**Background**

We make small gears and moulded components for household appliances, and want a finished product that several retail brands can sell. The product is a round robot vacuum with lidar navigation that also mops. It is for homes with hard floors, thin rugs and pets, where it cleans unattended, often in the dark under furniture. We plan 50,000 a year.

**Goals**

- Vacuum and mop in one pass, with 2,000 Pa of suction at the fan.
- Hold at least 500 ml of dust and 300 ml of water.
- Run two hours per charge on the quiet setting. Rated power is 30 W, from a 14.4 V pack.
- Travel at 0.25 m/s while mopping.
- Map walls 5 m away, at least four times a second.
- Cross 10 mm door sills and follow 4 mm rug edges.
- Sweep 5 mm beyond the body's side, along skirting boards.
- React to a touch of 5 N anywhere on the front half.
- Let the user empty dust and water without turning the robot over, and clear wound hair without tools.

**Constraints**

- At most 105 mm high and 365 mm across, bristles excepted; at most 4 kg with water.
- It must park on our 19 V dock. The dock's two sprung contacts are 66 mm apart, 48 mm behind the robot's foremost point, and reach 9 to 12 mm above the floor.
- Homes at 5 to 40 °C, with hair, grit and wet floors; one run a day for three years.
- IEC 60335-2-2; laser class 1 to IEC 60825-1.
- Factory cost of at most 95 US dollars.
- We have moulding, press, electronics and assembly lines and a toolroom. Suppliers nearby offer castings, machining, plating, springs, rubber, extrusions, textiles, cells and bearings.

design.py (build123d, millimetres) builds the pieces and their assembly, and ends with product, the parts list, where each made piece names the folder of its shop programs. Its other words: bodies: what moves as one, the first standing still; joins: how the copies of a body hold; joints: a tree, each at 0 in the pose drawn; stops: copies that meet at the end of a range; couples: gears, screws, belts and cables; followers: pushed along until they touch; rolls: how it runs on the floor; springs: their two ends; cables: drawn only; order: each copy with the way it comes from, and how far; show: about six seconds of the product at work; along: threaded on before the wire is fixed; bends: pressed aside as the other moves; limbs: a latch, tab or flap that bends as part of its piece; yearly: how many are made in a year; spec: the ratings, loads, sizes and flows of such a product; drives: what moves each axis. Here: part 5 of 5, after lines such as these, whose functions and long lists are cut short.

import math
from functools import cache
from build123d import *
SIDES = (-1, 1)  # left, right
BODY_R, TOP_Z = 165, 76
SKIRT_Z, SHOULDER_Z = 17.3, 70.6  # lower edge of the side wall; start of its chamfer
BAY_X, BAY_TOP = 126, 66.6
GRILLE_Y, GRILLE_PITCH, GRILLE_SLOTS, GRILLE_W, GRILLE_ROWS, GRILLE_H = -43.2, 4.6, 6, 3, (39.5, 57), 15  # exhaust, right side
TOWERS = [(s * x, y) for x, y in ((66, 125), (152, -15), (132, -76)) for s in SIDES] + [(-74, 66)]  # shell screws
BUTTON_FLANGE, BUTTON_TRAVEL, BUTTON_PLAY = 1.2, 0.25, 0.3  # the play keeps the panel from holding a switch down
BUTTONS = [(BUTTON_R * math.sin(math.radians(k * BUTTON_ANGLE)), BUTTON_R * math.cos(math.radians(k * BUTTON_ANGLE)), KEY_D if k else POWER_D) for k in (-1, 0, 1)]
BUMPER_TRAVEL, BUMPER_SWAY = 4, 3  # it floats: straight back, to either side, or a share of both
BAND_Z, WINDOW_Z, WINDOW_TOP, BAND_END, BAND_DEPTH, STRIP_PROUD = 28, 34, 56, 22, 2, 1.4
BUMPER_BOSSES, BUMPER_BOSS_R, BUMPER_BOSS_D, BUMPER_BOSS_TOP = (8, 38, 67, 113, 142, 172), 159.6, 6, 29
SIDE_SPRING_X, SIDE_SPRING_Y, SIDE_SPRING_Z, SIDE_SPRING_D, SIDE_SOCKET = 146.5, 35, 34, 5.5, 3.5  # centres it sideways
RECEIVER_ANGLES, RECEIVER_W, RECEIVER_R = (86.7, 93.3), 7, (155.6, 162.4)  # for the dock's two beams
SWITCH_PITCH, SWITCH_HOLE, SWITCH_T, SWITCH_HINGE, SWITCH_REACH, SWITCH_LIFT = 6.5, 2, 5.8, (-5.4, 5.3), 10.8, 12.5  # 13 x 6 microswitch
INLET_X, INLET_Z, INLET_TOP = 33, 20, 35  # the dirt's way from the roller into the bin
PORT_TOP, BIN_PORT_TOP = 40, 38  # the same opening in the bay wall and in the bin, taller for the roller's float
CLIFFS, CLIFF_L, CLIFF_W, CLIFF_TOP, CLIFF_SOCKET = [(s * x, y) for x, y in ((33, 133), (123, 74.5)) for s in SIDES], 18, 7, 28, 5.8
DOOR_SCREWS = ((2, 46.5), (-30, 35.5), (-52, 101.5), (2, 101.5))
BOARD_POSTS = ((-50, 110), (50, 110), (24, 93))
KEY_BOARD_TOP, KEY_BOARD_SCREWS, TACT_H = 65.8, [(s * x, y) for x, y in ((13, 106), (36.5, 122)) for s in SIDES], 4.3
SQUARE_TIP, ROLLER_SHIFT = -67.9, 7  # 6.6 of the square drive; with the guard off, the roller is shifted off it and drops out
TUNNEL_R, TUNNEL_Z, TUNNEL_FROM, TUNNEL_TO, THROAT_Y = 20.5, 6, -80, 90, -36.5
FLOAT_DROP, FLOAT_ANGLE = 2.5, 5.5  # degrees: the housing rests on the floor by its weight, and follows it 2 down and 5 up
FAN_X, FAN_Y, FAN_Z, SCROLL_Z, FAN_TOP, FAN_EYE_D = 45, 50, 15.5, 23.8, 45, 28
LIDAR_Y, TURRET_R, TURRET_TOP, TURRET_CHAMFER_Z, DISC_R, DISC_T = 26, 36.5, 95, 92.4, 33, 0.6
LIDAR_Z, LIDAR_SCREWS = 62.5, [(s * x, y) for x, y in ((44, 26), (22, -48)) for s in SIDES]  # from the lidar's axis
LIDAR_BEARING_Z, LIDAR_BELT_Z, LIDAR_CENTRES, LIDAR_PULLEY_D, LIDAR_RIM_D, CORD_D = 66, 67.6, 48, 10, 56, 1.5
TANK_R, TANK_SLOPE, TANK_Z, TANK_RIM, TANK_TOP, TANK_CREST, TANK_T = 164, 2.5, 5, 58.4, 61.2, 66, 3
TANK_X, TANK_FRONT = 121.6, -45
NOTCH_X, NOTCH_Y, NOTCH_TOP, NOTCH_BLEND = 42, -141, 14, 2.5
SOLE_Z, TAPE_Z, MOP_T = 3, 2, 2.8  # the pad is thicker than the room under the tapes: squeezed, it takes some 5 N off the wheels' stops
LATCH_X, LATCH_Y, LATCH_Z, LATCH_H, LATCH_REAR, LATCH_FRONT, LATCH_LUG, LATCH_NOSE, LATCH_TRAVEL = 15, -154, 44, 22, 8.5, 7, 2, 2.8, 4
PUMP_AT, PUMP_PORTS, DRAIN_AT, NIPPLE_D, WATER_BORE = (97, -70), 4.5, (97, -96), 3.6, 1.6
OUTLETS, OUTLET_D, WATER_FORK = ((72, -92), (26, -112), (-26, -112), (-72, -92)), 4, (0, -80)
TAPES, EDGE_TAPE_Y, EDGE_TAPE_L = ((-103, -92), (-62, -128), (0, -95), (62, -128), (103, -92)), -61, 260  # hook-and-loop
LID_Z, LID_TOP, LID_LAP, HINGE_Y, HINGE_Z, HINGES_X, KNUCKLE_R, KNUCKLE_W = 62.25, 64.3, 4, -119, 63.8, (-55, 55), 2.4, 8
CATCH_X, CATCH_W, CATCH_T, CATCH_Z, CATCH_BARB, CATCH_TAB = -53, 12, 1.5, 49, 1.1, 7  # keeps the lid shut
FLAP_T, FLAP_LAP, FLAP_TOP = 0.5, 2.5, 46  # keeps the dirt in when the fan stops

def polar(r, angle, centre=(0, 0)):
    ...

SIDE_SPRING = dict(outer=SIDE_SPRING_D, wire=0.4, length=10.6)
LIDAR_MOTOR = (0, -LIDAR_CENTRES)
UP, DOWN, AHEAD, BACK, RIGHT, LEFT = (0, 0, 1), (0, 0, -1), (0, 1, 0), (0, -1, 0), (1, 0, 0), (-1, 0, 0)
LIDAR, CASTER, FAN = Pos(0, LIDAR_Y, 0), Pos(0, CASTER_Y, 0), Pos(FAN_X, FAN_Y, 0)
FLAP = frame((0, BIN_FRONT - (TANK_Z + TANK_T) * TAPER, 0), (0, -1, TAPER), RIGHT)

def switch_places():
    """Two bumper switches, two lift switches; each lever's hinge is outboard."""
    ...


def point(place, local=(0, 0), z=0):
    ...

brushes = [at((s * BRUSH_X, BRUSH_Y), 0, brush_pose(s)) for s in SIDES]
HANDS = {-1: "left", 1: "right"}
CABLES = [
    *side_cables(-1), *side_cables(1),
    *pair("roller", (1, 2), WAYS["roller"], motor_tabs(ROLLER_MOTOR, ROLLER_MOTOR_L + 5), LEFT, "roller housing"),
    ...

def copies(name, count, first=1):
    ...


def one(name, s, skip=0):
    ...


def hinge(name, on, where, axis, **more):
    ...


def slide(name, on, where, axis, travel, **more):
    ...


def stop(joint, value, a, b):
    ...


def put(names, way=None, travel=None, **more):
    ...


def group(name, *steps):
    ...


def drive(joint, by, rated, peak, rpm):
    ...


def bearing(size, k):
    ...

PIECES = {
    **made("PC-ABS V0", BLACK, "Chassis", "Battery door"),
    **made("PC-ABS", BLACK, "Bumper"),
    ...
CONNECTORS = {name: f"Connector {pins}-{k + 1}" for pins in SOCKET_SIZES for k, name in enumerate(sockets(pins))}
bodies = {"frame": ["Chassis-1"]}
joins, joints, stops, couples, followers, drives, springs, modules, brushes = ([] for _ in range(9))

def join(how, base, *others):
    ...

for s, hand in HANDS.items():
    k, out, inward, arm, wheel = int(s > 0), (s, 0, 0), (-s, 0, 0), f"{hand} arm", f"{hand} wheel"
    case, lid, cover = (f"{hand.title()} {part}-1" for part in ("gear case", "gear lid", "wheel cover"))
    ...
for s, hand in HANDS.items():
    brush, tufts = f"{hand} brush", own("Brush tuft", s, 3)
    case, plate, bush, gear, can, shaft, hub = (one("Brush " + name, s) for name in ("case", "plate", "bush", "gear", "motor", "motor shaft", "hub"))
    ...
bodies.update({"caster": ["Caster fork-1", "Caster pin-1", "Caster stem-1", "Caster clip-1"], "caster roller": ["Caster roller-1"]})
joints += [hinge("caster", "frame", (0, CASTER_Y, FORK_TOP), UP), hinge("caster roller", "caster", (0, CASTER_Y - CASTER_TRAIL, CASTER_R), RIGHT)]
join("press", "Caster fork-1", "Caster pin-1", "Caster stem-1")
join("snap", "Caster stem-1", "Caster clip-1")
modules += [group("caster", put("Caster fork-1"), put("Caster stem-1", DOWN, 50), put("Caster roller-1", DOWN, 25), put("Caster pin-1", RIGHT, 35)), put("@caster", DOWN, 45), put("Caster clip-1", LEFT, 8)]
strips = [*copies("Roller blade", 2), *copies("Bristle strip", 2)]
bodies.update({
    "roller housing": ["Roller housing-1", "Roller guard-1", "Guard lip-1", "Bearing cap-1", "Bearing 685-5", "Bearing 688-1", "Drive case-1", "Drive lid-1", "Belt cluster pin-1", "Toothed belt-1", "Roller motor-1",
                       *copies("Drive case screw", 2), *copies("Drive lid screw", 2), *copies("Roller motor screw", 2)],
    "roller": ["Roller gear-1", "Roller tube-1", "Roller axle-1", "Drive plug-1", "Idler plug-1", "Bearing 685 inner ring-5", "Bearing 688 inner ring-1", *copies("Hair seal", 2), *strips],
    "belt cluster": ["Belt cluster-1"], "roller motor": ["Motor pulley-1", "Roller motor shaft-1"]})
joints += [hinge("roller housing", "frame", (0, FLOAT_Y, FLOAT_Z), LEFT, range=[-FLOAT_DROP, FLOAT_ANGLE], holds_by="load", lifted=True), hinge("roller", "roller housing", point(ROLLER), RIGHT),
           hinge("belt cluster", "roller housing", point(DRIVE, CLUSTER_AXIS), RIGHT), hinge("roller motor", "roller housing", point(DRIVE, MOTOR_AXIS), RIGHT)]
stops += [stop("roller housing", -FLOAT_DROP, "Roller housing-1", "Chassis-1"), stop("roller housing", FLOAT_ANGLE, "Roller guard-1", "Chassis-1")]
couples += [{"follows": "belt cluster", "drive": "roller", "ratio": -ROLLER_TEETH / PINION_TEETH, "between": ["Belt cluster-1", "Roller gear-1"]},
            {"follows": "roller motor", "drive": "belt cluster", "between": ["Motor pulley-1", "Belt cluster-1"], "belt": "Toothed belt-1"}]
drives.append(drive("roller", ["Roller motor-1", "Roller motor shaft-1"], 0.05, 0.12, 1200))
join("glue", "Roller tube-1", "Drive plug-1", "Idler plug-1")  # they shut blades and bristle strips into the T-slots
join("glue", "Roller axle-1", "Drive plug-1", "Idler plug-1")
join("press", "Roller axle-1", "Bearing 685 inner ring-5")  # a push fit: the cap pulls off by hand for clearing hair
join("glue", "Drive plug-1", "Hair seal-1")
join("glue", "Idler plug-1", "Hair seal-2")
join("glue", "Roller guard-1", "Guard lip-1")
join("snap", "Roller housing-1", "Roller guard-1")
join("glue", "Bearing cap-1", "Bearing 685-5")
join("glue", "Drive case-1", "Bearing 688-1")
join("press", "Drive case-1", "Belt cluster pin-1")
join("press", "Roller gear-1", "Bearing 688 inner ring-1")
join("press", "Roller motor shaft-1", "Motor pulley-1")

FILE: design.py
sweeper = [
    group("roller", put("Roller tube-1"), put("Drive plug-1", LEFT, 20), put("Roller axle-1", RIGHT, 160), *[put(strip, RIGHT, 160) for strip in strips], put("Idler plug-1", RIGHT, 20),
          put("Hair seal-1", LEFT, 10), put("Hair seal-2", RIGHT, 15), put(bearing(685, 5), RIGHT, 10), put("Bearing cap-1", RIGHT, 12)),
    group("roller drive", put("Drive case-1"), put(bearing(688, 1), LEFT, 25), put(["Roller motor-1", "Roller motor shaft-1"], RIGHT, 20), put(copies("Roller motor screw", 2), LEFT, 25), put("Belt cluster pin-1", LEFT, 25),
          put("Roller gear-1", LEFT, 35), put("Belt cluster-1", LEFT, 25), put("Motor pulley-1", LEFT, 20),
          put("Toothed belt-1", in_place="wound"),  # an endless belt, laid round both pulleys as the second goes on
          put("Drive lid-1", LEFT, 10), put(copies("Drive lid screw", 2), LEFT, 15)),
    group("roller module", put("Roller housing-1"), put("@roller drive", LEFT, 55), put(copies("Drive case screw", 2), LEFT, 30)),
    put("@roller module", UP, 80), put(copies("Cradle strap", 2), UP, 60), put(copies("Cradle screw", 4), UP, 60), put("@roller", path=[[ROLLER_SHIFT, 0, 0], [0, 0, -45]]),
    group("guard", put("Roller guard-1"), put("Guard lip-1", DOWN, 10)), put("@guard", DOWN, 20)]

# ---------------------------------------------------------------- fan
bodies["fan"] = ["Fan impeller-1"]
joints.append(hinge("fan", "frame", (FAN_X, FAN_Y, FAN_Z), UP))
drives.append(drive("fan", ["Fan-1", "Fan impeller-1"], 0.006, 0.012, 25000))
join("glue", "Fan-1", "Fan gasket-1", "Outlet gasket-1")
join("glue", "Exhaust duct-1", "Exhaust foam-1")
join("snap", "Fan-1", *copies("Grommet", 3))
modules += [group("fan", put(["Fan-1", "Fan impeller-1"]), put(copies("Grommet", 3), DOWN, 15), put(copies("Eyelet", 3), UP, 30), put("Fan gasket-1", UP, 10), put("Outlet gasket-1", BACK, 10)),
            put("@fan", UP, 65), put(copies("Fan screw", 3), UP, 60), put("Duct-1", path=[[0, 4, 0], [0, 0, 30]]), put("Duct screw-1", UP, 30)]

# ---------------------------------------------------------------- lidar, buttons and shell
bodies.update({"lidar": ["Lidar rotor-1", "Bearing 6804-1", "Range finder-1", "Code reader-1", "Lidar hood-1", *copies("Finder screw", 2)], "lidar motor": ["Lidar pulley-1", "Lidar motor shaft-1"]})
joints += [hinge("lidar", "frame", point(LIDAR, z=LIDAR_BEARING_Z), UP), hinge("lidar motor", "frame", point(LIDAR, LIDAR_MOTOR, LIDAR_Z), UP)]
couples.append({"follows": "lidar motor", "drive": "lidar", "between": ["Lidar pulley-1", "Lidar rotor-1"], "belt": "Lidar belt-1"})
drives.append(drive("lidar", ["Lidar motor-1", "Lidar motor shaft-1"], 0.002, 0.008, 300))
join("glue", "Lidar base-1", "Bearing 6804 inner ring-1")
join("glue", "Lidar rotor-1", "Bearing 6804-1")
join("press", "Lidar motor shaft-1", "Lidar pulley-1")
join("glue", "Lidar base-1", "Lidar coupler-1")
join("solder", "Range finder-1", "Code reader-1")
join("glue", "Lidar rotor-1", "Lidar hood-1")
join("glue", "Turret-1", "Trim disc-1")
join("glue", "Top shell-1", "Top panel-1")
join("solder", "Button board-1", *copies("Tact switch", 3))
KEYS = {"home button": "Side button-1", "power button": "Power button-1", "spot button": "Side button-2"}

for k, (key, cap) in enumerate(KEYS.items()):
    bodies[key] = [cap, f"Tact plunger-{k + 1}"]
    joints.append(slide(key, "frame", (*BUTTONS[k][:2], TOP_Z), DOWN, BUTTON_TRAVEL, holds_by=[f"Tact plunger-{k + 1}", f"Tact switch-{k + 1}"]))
    stops.append(stop(key, BUTTON_TRAVEL, f"Tact plunger-{k + 1}", f"Tact switch-{k + 1}"))
    join("rests", f"Tact plunger-{k + 1}", cap)
top = [
    group("range finder", put("Range finder-1"), put("Code reader-1", DOWN, 15)),
    group("lidar", put("Lidar base-1"), put("Lidar coupler-1", DOWN, 15), put(["Lidar motor-1", "Lidar motor shaft-1"], DOWN, 15), put(copies("Lidar motor screw", 2), UP, 10), put("Lidar pulley-1", UP, 10), put(bearing(6804, 1), UP, 12),
          put("Lidar rotor-1", UP, 15), put("Lidar belt-1", in_place="wound"),  # an endless cord, stretched over both pulleys
          put("@range finder", UP, 15), put(copies("Finder screw", 2), UP, 20), put("Lidar hood-1", UP, 20)),
    group("button board", put("Button board-1"), *[put([f"Tact switch-{k}", f"Tact plunger-{k}"], UP, 10) for k in (1, 2, 3)]),
    group("top", put("Top shell-1"), put("Turret-1", UP, 15), put("Trim disc-1", UP, 10), put("Top panel-1", UP, 30), put(KEYS.values(), DOWN, 15), put("@button board", DOWN, 20), put(copies("Button board screw", len(KEY_BOARD_SCREWS)), DOWN, 15),
          put("@lidar", DOWN, 45), put(copies("Lidar screw", 4), DOWN, 20), put(copies("Turret screw", 3), DOWN, 20)),
    put("@top", UP, 60), put(copies("Shell screw", len(TOWERS)), DOWN, 60)]

# ---------------------------------------------------------------- bumper and its switches
bodies["bumper"] = ["Bumper-1", "Bumper window-1", "Rubbing strip-1", "Sensor strip-1", "Bumper retainer-1", *copies("Dock receiver", 2), *copies("Retainer screw", len(BUMPER_BOSSES))]
bodies["bumper sway"] = copies("Side spring", 2)  # their tips follow the bumper sideways, and slip on its wall as it goes back
joints += [{**slide("bumper sway", "frame", (0, BODY_R, WINDOW_Z), RIGHT, BUMPER_SWAY), "range": [-BUMPER_SWAY, BUMPER_SWAY]}, slide("bumper", "bumper sway", (0, BODY_R, WINDOW_Z), BACK, BUMPER_TRAVEL)]
stops += [stop(axis, value, "Bumper retainer-1", "Chassis-1") for axis, ends in (("bumper", (0, BUMPER_TRAVEL)), ("bumper sway", (-BUMPER_SWAY, BUMPER_SWAY))) for value in ends]
for s in SIDES:
    seat, end = ([s * x, SIDE_SPRING_Y, SIDE_SPRING_Z] for x in (SIDE_SPRING_X, SIDE_SPRING_X + SIDE_SPRING["length"]))
    springs.append({"copy": one("Side spring", s), "from": ["frame", seat], "to": ["bumper", end]})
join("solder", "Sensor strip-1", *copies("Dock receiver", 2))
join("glue", "Bumper-1", "Bumper window-1", "Rubbing strip-1", "Sensor strip-1")
LEVERS = [(f"{hand} bumper switch", "Bumper-1") for hand in HANDS.values()] + [(f"{hand} lift switch", f"{hand.title()} gear lid-1") for hand in HANDS.values()]
for k, ((lever, by), place) in enumerate(zip(LEVERS, switch_places())):
    bodies[lever] = [f"Switch lever-{k + 1}"]
    joints.append(hinge(lever, "frame", point(place, SWITCH_HINGE, SWITCH_T / 2), (0, 0, SIDES[k % 2]), range=[0, SWITCH_LIFT - 2]))
    followers.append({"joint": lever, "between": [f"Switch lever-{k + 1}", by], "toward": -1})
front = [group("sensor strip", put("Sensor strip-1"), *[put(f"Dock receiver-{k}", (*polar(1, a), 0), 12) for k, a in enumerate(RECEIVER_ANGLES, 1)]),
         group("bumper", put("Bumper-1"), put("Bumper window-1", AHEAD, 150), put("Rubbing strip-1", AHEAD, 150), put("@sensor strip", BACK, 160)),
         *[put(one("Side spring", s), (s, 0, 0), 15) for s in SIDES],
         put("@bumper", AHEAD, 170),  # the strip's lead is plugged in while the bumper is still 60 away
         put("Bumper retainer-1", DOWN, 20), put(copies("Retainer screw", len(BUMPER_BOSSES)), DOWN, 20)]

# ---------------------------------------------------------------- cassette
CASSETTE_OUT, LID_OPEN, CATCH_OPEN, FLAP_OPEN = 135, 170, 6.5, 60
filters = ["Filter mesh-1", "Prefilter-1", "HEPA filter-1", "Filter cover-1", *copies("Filter seal", 2)]
taken_out = {"latch": LATCH_TRAVEL, "cassette": CASSETTE_OUT}
flap_root = BIN_PORT_TOP + 1
limbs = [{"name": "lid catch", "of": "Bin lid-1", "box": [[CATCH_X - CATCH_W, TANK_FRONT - CATCH_BARB - 0.2, CATCH_Z - CATCH_TAB - 0.5], [CATCH_X + CATCH_W, TANK_FRONT + 2, LID_Z - 0.5]], "at": [CATCH_X, TANK_FRONT + 1, LID_Z], "axis": list(RIGHT),
          "range": [0, CATCH_OPEN], "after": taken_out},
         {"name": "inlet flap", "of": "Inlet flap-1", "box": [[-2 * INLET_X, 0, -1], [2 * INLET_X, flap_root, 1]], "at": point(FLAP, (0, flap_root), FLAP_T / 2), "axis": list(LEFT), "range": [0, FLAP_OPEN]}]
tapes, outlets = [*copies("Mop tape", len(TAPES)), "Edge tape-1"], copies("Water outlet", len(OUTLETS))
bodies.update({
    "cassette": ["Tank-1", "Tank top-1", "Mop sole-1", "Mop pad-1", "Pad binding-1", "Fill plug-1", "Lid gasket-1", "Inlet flap-1", "Pump-1", "Latch spring-1", *tapes, *outlets, *copies("Pump tube", 2), *copies("Tank contact", 2)],
    "latch": ["Latch-1"], "bin lid": ["Bin lid-1", *filters, *copies("Hinge pin", 2)]})
joints += [slide("cassette", "frame", (0, TANK_FRONT, SKIRT_Z), BACK, CASSETTE_OUT, comes_out=True, after={"latch": LATCH_TRAVEL}), slide("latch", "cassette", (0, LATCH_Y, LATCH_Z), DOWN, LATCH_TRAVEL),
           hinge("bin lid", "cassette", (0, HINGE_Y, HINGE_Z), RIGHT, range=[0, LID_OPEN], holds_by="hand", after={**taken_out, "lid catch": CATCH_OPEN})]
stops += [stop("latch", 0, "Latch-1", "Tank top-1"), stop("latch", LATCH_TRAVEL, "Latch-1", "Tank-1"), stop("cassette", 0, "Tank-1", "Bay gasket-1"), stop("bin lid", 0, "Bin lid-1", "Lid gasket-1"), stop("bin lid", LID_OPEN, "Filter cover-1", "Tank top-1")]
springs.append({"copy": "Latch spring-1", "from": ["cassette", [0, LATCH_Y, NOTCH_TOP + TANK_T]], "to": ["latch", [0, LATCH_Y, LATCH_Z]]})
join("weld", "Tank-1", "Tank top-1", "Mop sole-1")  # by ultrasound; the ridges that melt are not drawn
join("glue", "Mop sole-1", *tapes)
join("glue", "Tank top-1", "Lid gasket-1")
join("glue", "Tank-1", "Inlet flap-1")
join("sew", "Mop pad-1", "Pad binding-1", *tapes)  # each tape is two, hooks on the sole and loops on the pad, which peels off for washing
join("press", "Mop sole-1", *outlets)
join("press", "Tank-1", *copies("Tank contact", 2), *copies("Pump tube", 2))
join("press", "Pump-1", *copies("Pump tube", 2))
join("press", "Tank top-1", "Fill plug-1")
join("press", "Bin lid-1", *copies("Filter seal", 2), *copies("Hinge pin", 2))
join("glue", "HEPA filter-1", "Filter seal-1")
join("glue", "Filter cover-1", "Filter seal-2")
rear = [group("filter", put("HEPA filter-1"), put("Filter seal-1", DOWN, 10)), group("filter cover", put("Filter cover-1"), put("Filter seal-2", DOWN, 15)),
        group("bin lid", put("Bin lid-1"), *[put(part, UP, 35) for part in ("Filter mesh-1", "Prefilter-1", "@filter", "@filter cover")]),
        group("cassette", put("Tank-1"), put("Mop sole-1", DOWN, 10), put(outlets, DOWN, 10), put(copies("Tank contact", 2), AHEAD, 10), put(copies("Pump tube", 2), UP, 60), put("Pump-1", UP, 50), put("Latch spring-1", UP, 50),
              put("Inlet flap-1", path=[[0, -5, 0], [0, 0, 45]]), put("Latch-1", UP, 30), put("Tank top-1", UP, 20), put("Lid gasket-1", UP, 10),
              put("@bin lid", path=[[0, 1, 0], [0, 0, 35]]), put(copies("Hinge pin", 2), RIGHT, 18), put("Fill plug-1", UP, 10),
              put(tapes, DOWN, 10), put("Mop pad-1", DOWN, 10), put("Pad binding-1", DOWN, 10)),
        put("@cassette", BACK, CASSETTE_OUT)]

# ---------------------------------------------------------------- what sits in the chassis
join("stake", "Chassis-1", *copies("Charging pad", 2))
join("snap", "Chassis-1", "Battery plug-1")
join("glue", "Chassis-1", *copies("Cliff sensor", len(CLIFFS)), *copies("Spring contact", 2), "Speaker-1", "Bay gasket-1", "Throat gasket-1", "Battery cushion-1", "Antenna-1")
join("solder", "Main board-1", *CONNECTORS.values())
base = [put("Chassis-1"), put(copies("Charging pad", 2), DOWN, 15), put(copies("Cliff sensor", len(CLIFFS)), UP, 60), put("Speaker-1", UP, 60), put("Battery plug-1", DOWN, 45), put("Bay gasket-1", BACK, 15),
        put(["Throat gasket-1", "Antenna-1"], AHEAD, 15), *[put([f"Microswitch-{k}", f"Switch lever-{k}"], UP, 55) for k in (1, 2)], put(copies("Leaf spring", 2), AHEAD, 20), put(copies("Leaf screw", 2), AHEAD, 20)]
electrics = [put(copies("Spring contact", 2), BACK, 15), put("Exhaust duct-1", UP, 50), put("Duct screw-2", UP, 30), put("Exhaust foam-1", UP, 45),
             group("main board", put("Main board-1"), put(CONNECTORS.values(), UP, 10)), put("@main board", UP, 20), put(copies("Board screw", len(BOARD_POSTS)), UP, 20)]
battery = [put("Battery cushion-1", DOWN, 50), put("Battery-1", DOWN, 50), put("Battery door-1", DOWN, 15), put(copies("Door screw", len(DOOR_SCREWS)), DOWN, 20)]

product = {
    "name": "Lidar robot vacuum and mop",
    "yearly": 50000,
    "pieces": PIECES,
    "bodies": bodies,
    "joins": joins,
    "joints": joints,
    "stops": stops,
    "couples": couples,
    "followers": followers,
    "springs": springs,
    "limbs": limbs,
    "bends": [[leaf, wall] for leaf in copies("Leaf spring", 2) for wall in ("Bumper-1", "Bumper window-1", "Rubbing strip-1")] + [["Throat gasket-1", "Roller housing-1"]],
    "drives": drives,
    "rolls": {"along": list(AHEAD), "wheels": [["left wheel", "Tyre-1"], ["right wheel", "Tyre-2"], ["caster roller", "Caster roller-1"]]},
    "cables": CABLES,
    "order": base + sweeper + modules + electrics + top + front + brushes + battery + rear,
    "show": [
        {"move": {"power button": BUTTON_TRAVEL}, "seconds": 0.2},
        {"move": {"power button": 0}, "seconds": 0.2},
        {"move": {"roll": 300, "lidar": 1080, "left brush": -720, "right brush": 720, "roller": -1440, "fan": -2880, "inlet flap": FLAP_OPEN}, "seconds": 2.4, "steady": True},
        {"move": {"bumper": BUMPER_TRAVEL}, "seconds": 0.15},
        {"move": {"bumper": 0}, "seconds": 0.1},
        {"move": {"bumper sway": BUMPER_SWAY, "roller housing": FLOAT_ANGLE}, "seconds": 0.2},
        {"move": {"bumper sway": 0, "roller housing": 0, "roll": 150, "caster": 180, "lidar": 1440, "left brush": -1080, "right brush": 1080, "roller": -2160, "fan": -4320}, "seconds": 1.2},
        {"move": {"latch": LATCH_TRAVEL, "inlet flap": 0}, "seconds": 0.3},
        {"move": {"cassette": CASSETTE_OUT}, "seconds": 0.8},
        {"move": {"lid catch": CATCH_OPEN}, "seconds": 0.1},
        {"move": {"bin lid": 100}, "seconds": 0.8}],
    "spec": {"size": [2 * BODY_R, 2 * BODY_R, TURRET_TOP], "grams": 3500, "volts": 14.4, "watts": 30, "run_hours": 2,
             "flows": [{"of": "water", "bar": 0.1, "in": [*DRAIN_AT, 30], "out": [*OUTLETS[-1], SOLE_Z], "bore": 0.8},
                       {"of": "air", "bar": 0.02, "in": [0, THROAT_Y + 1, INLET_Z + 8], "out": [BAY_X + 30, GRILLE_Y, GRILLE_ROWS[0]], "open": {"inlet flap": FLAP_OPEN}}]},
}
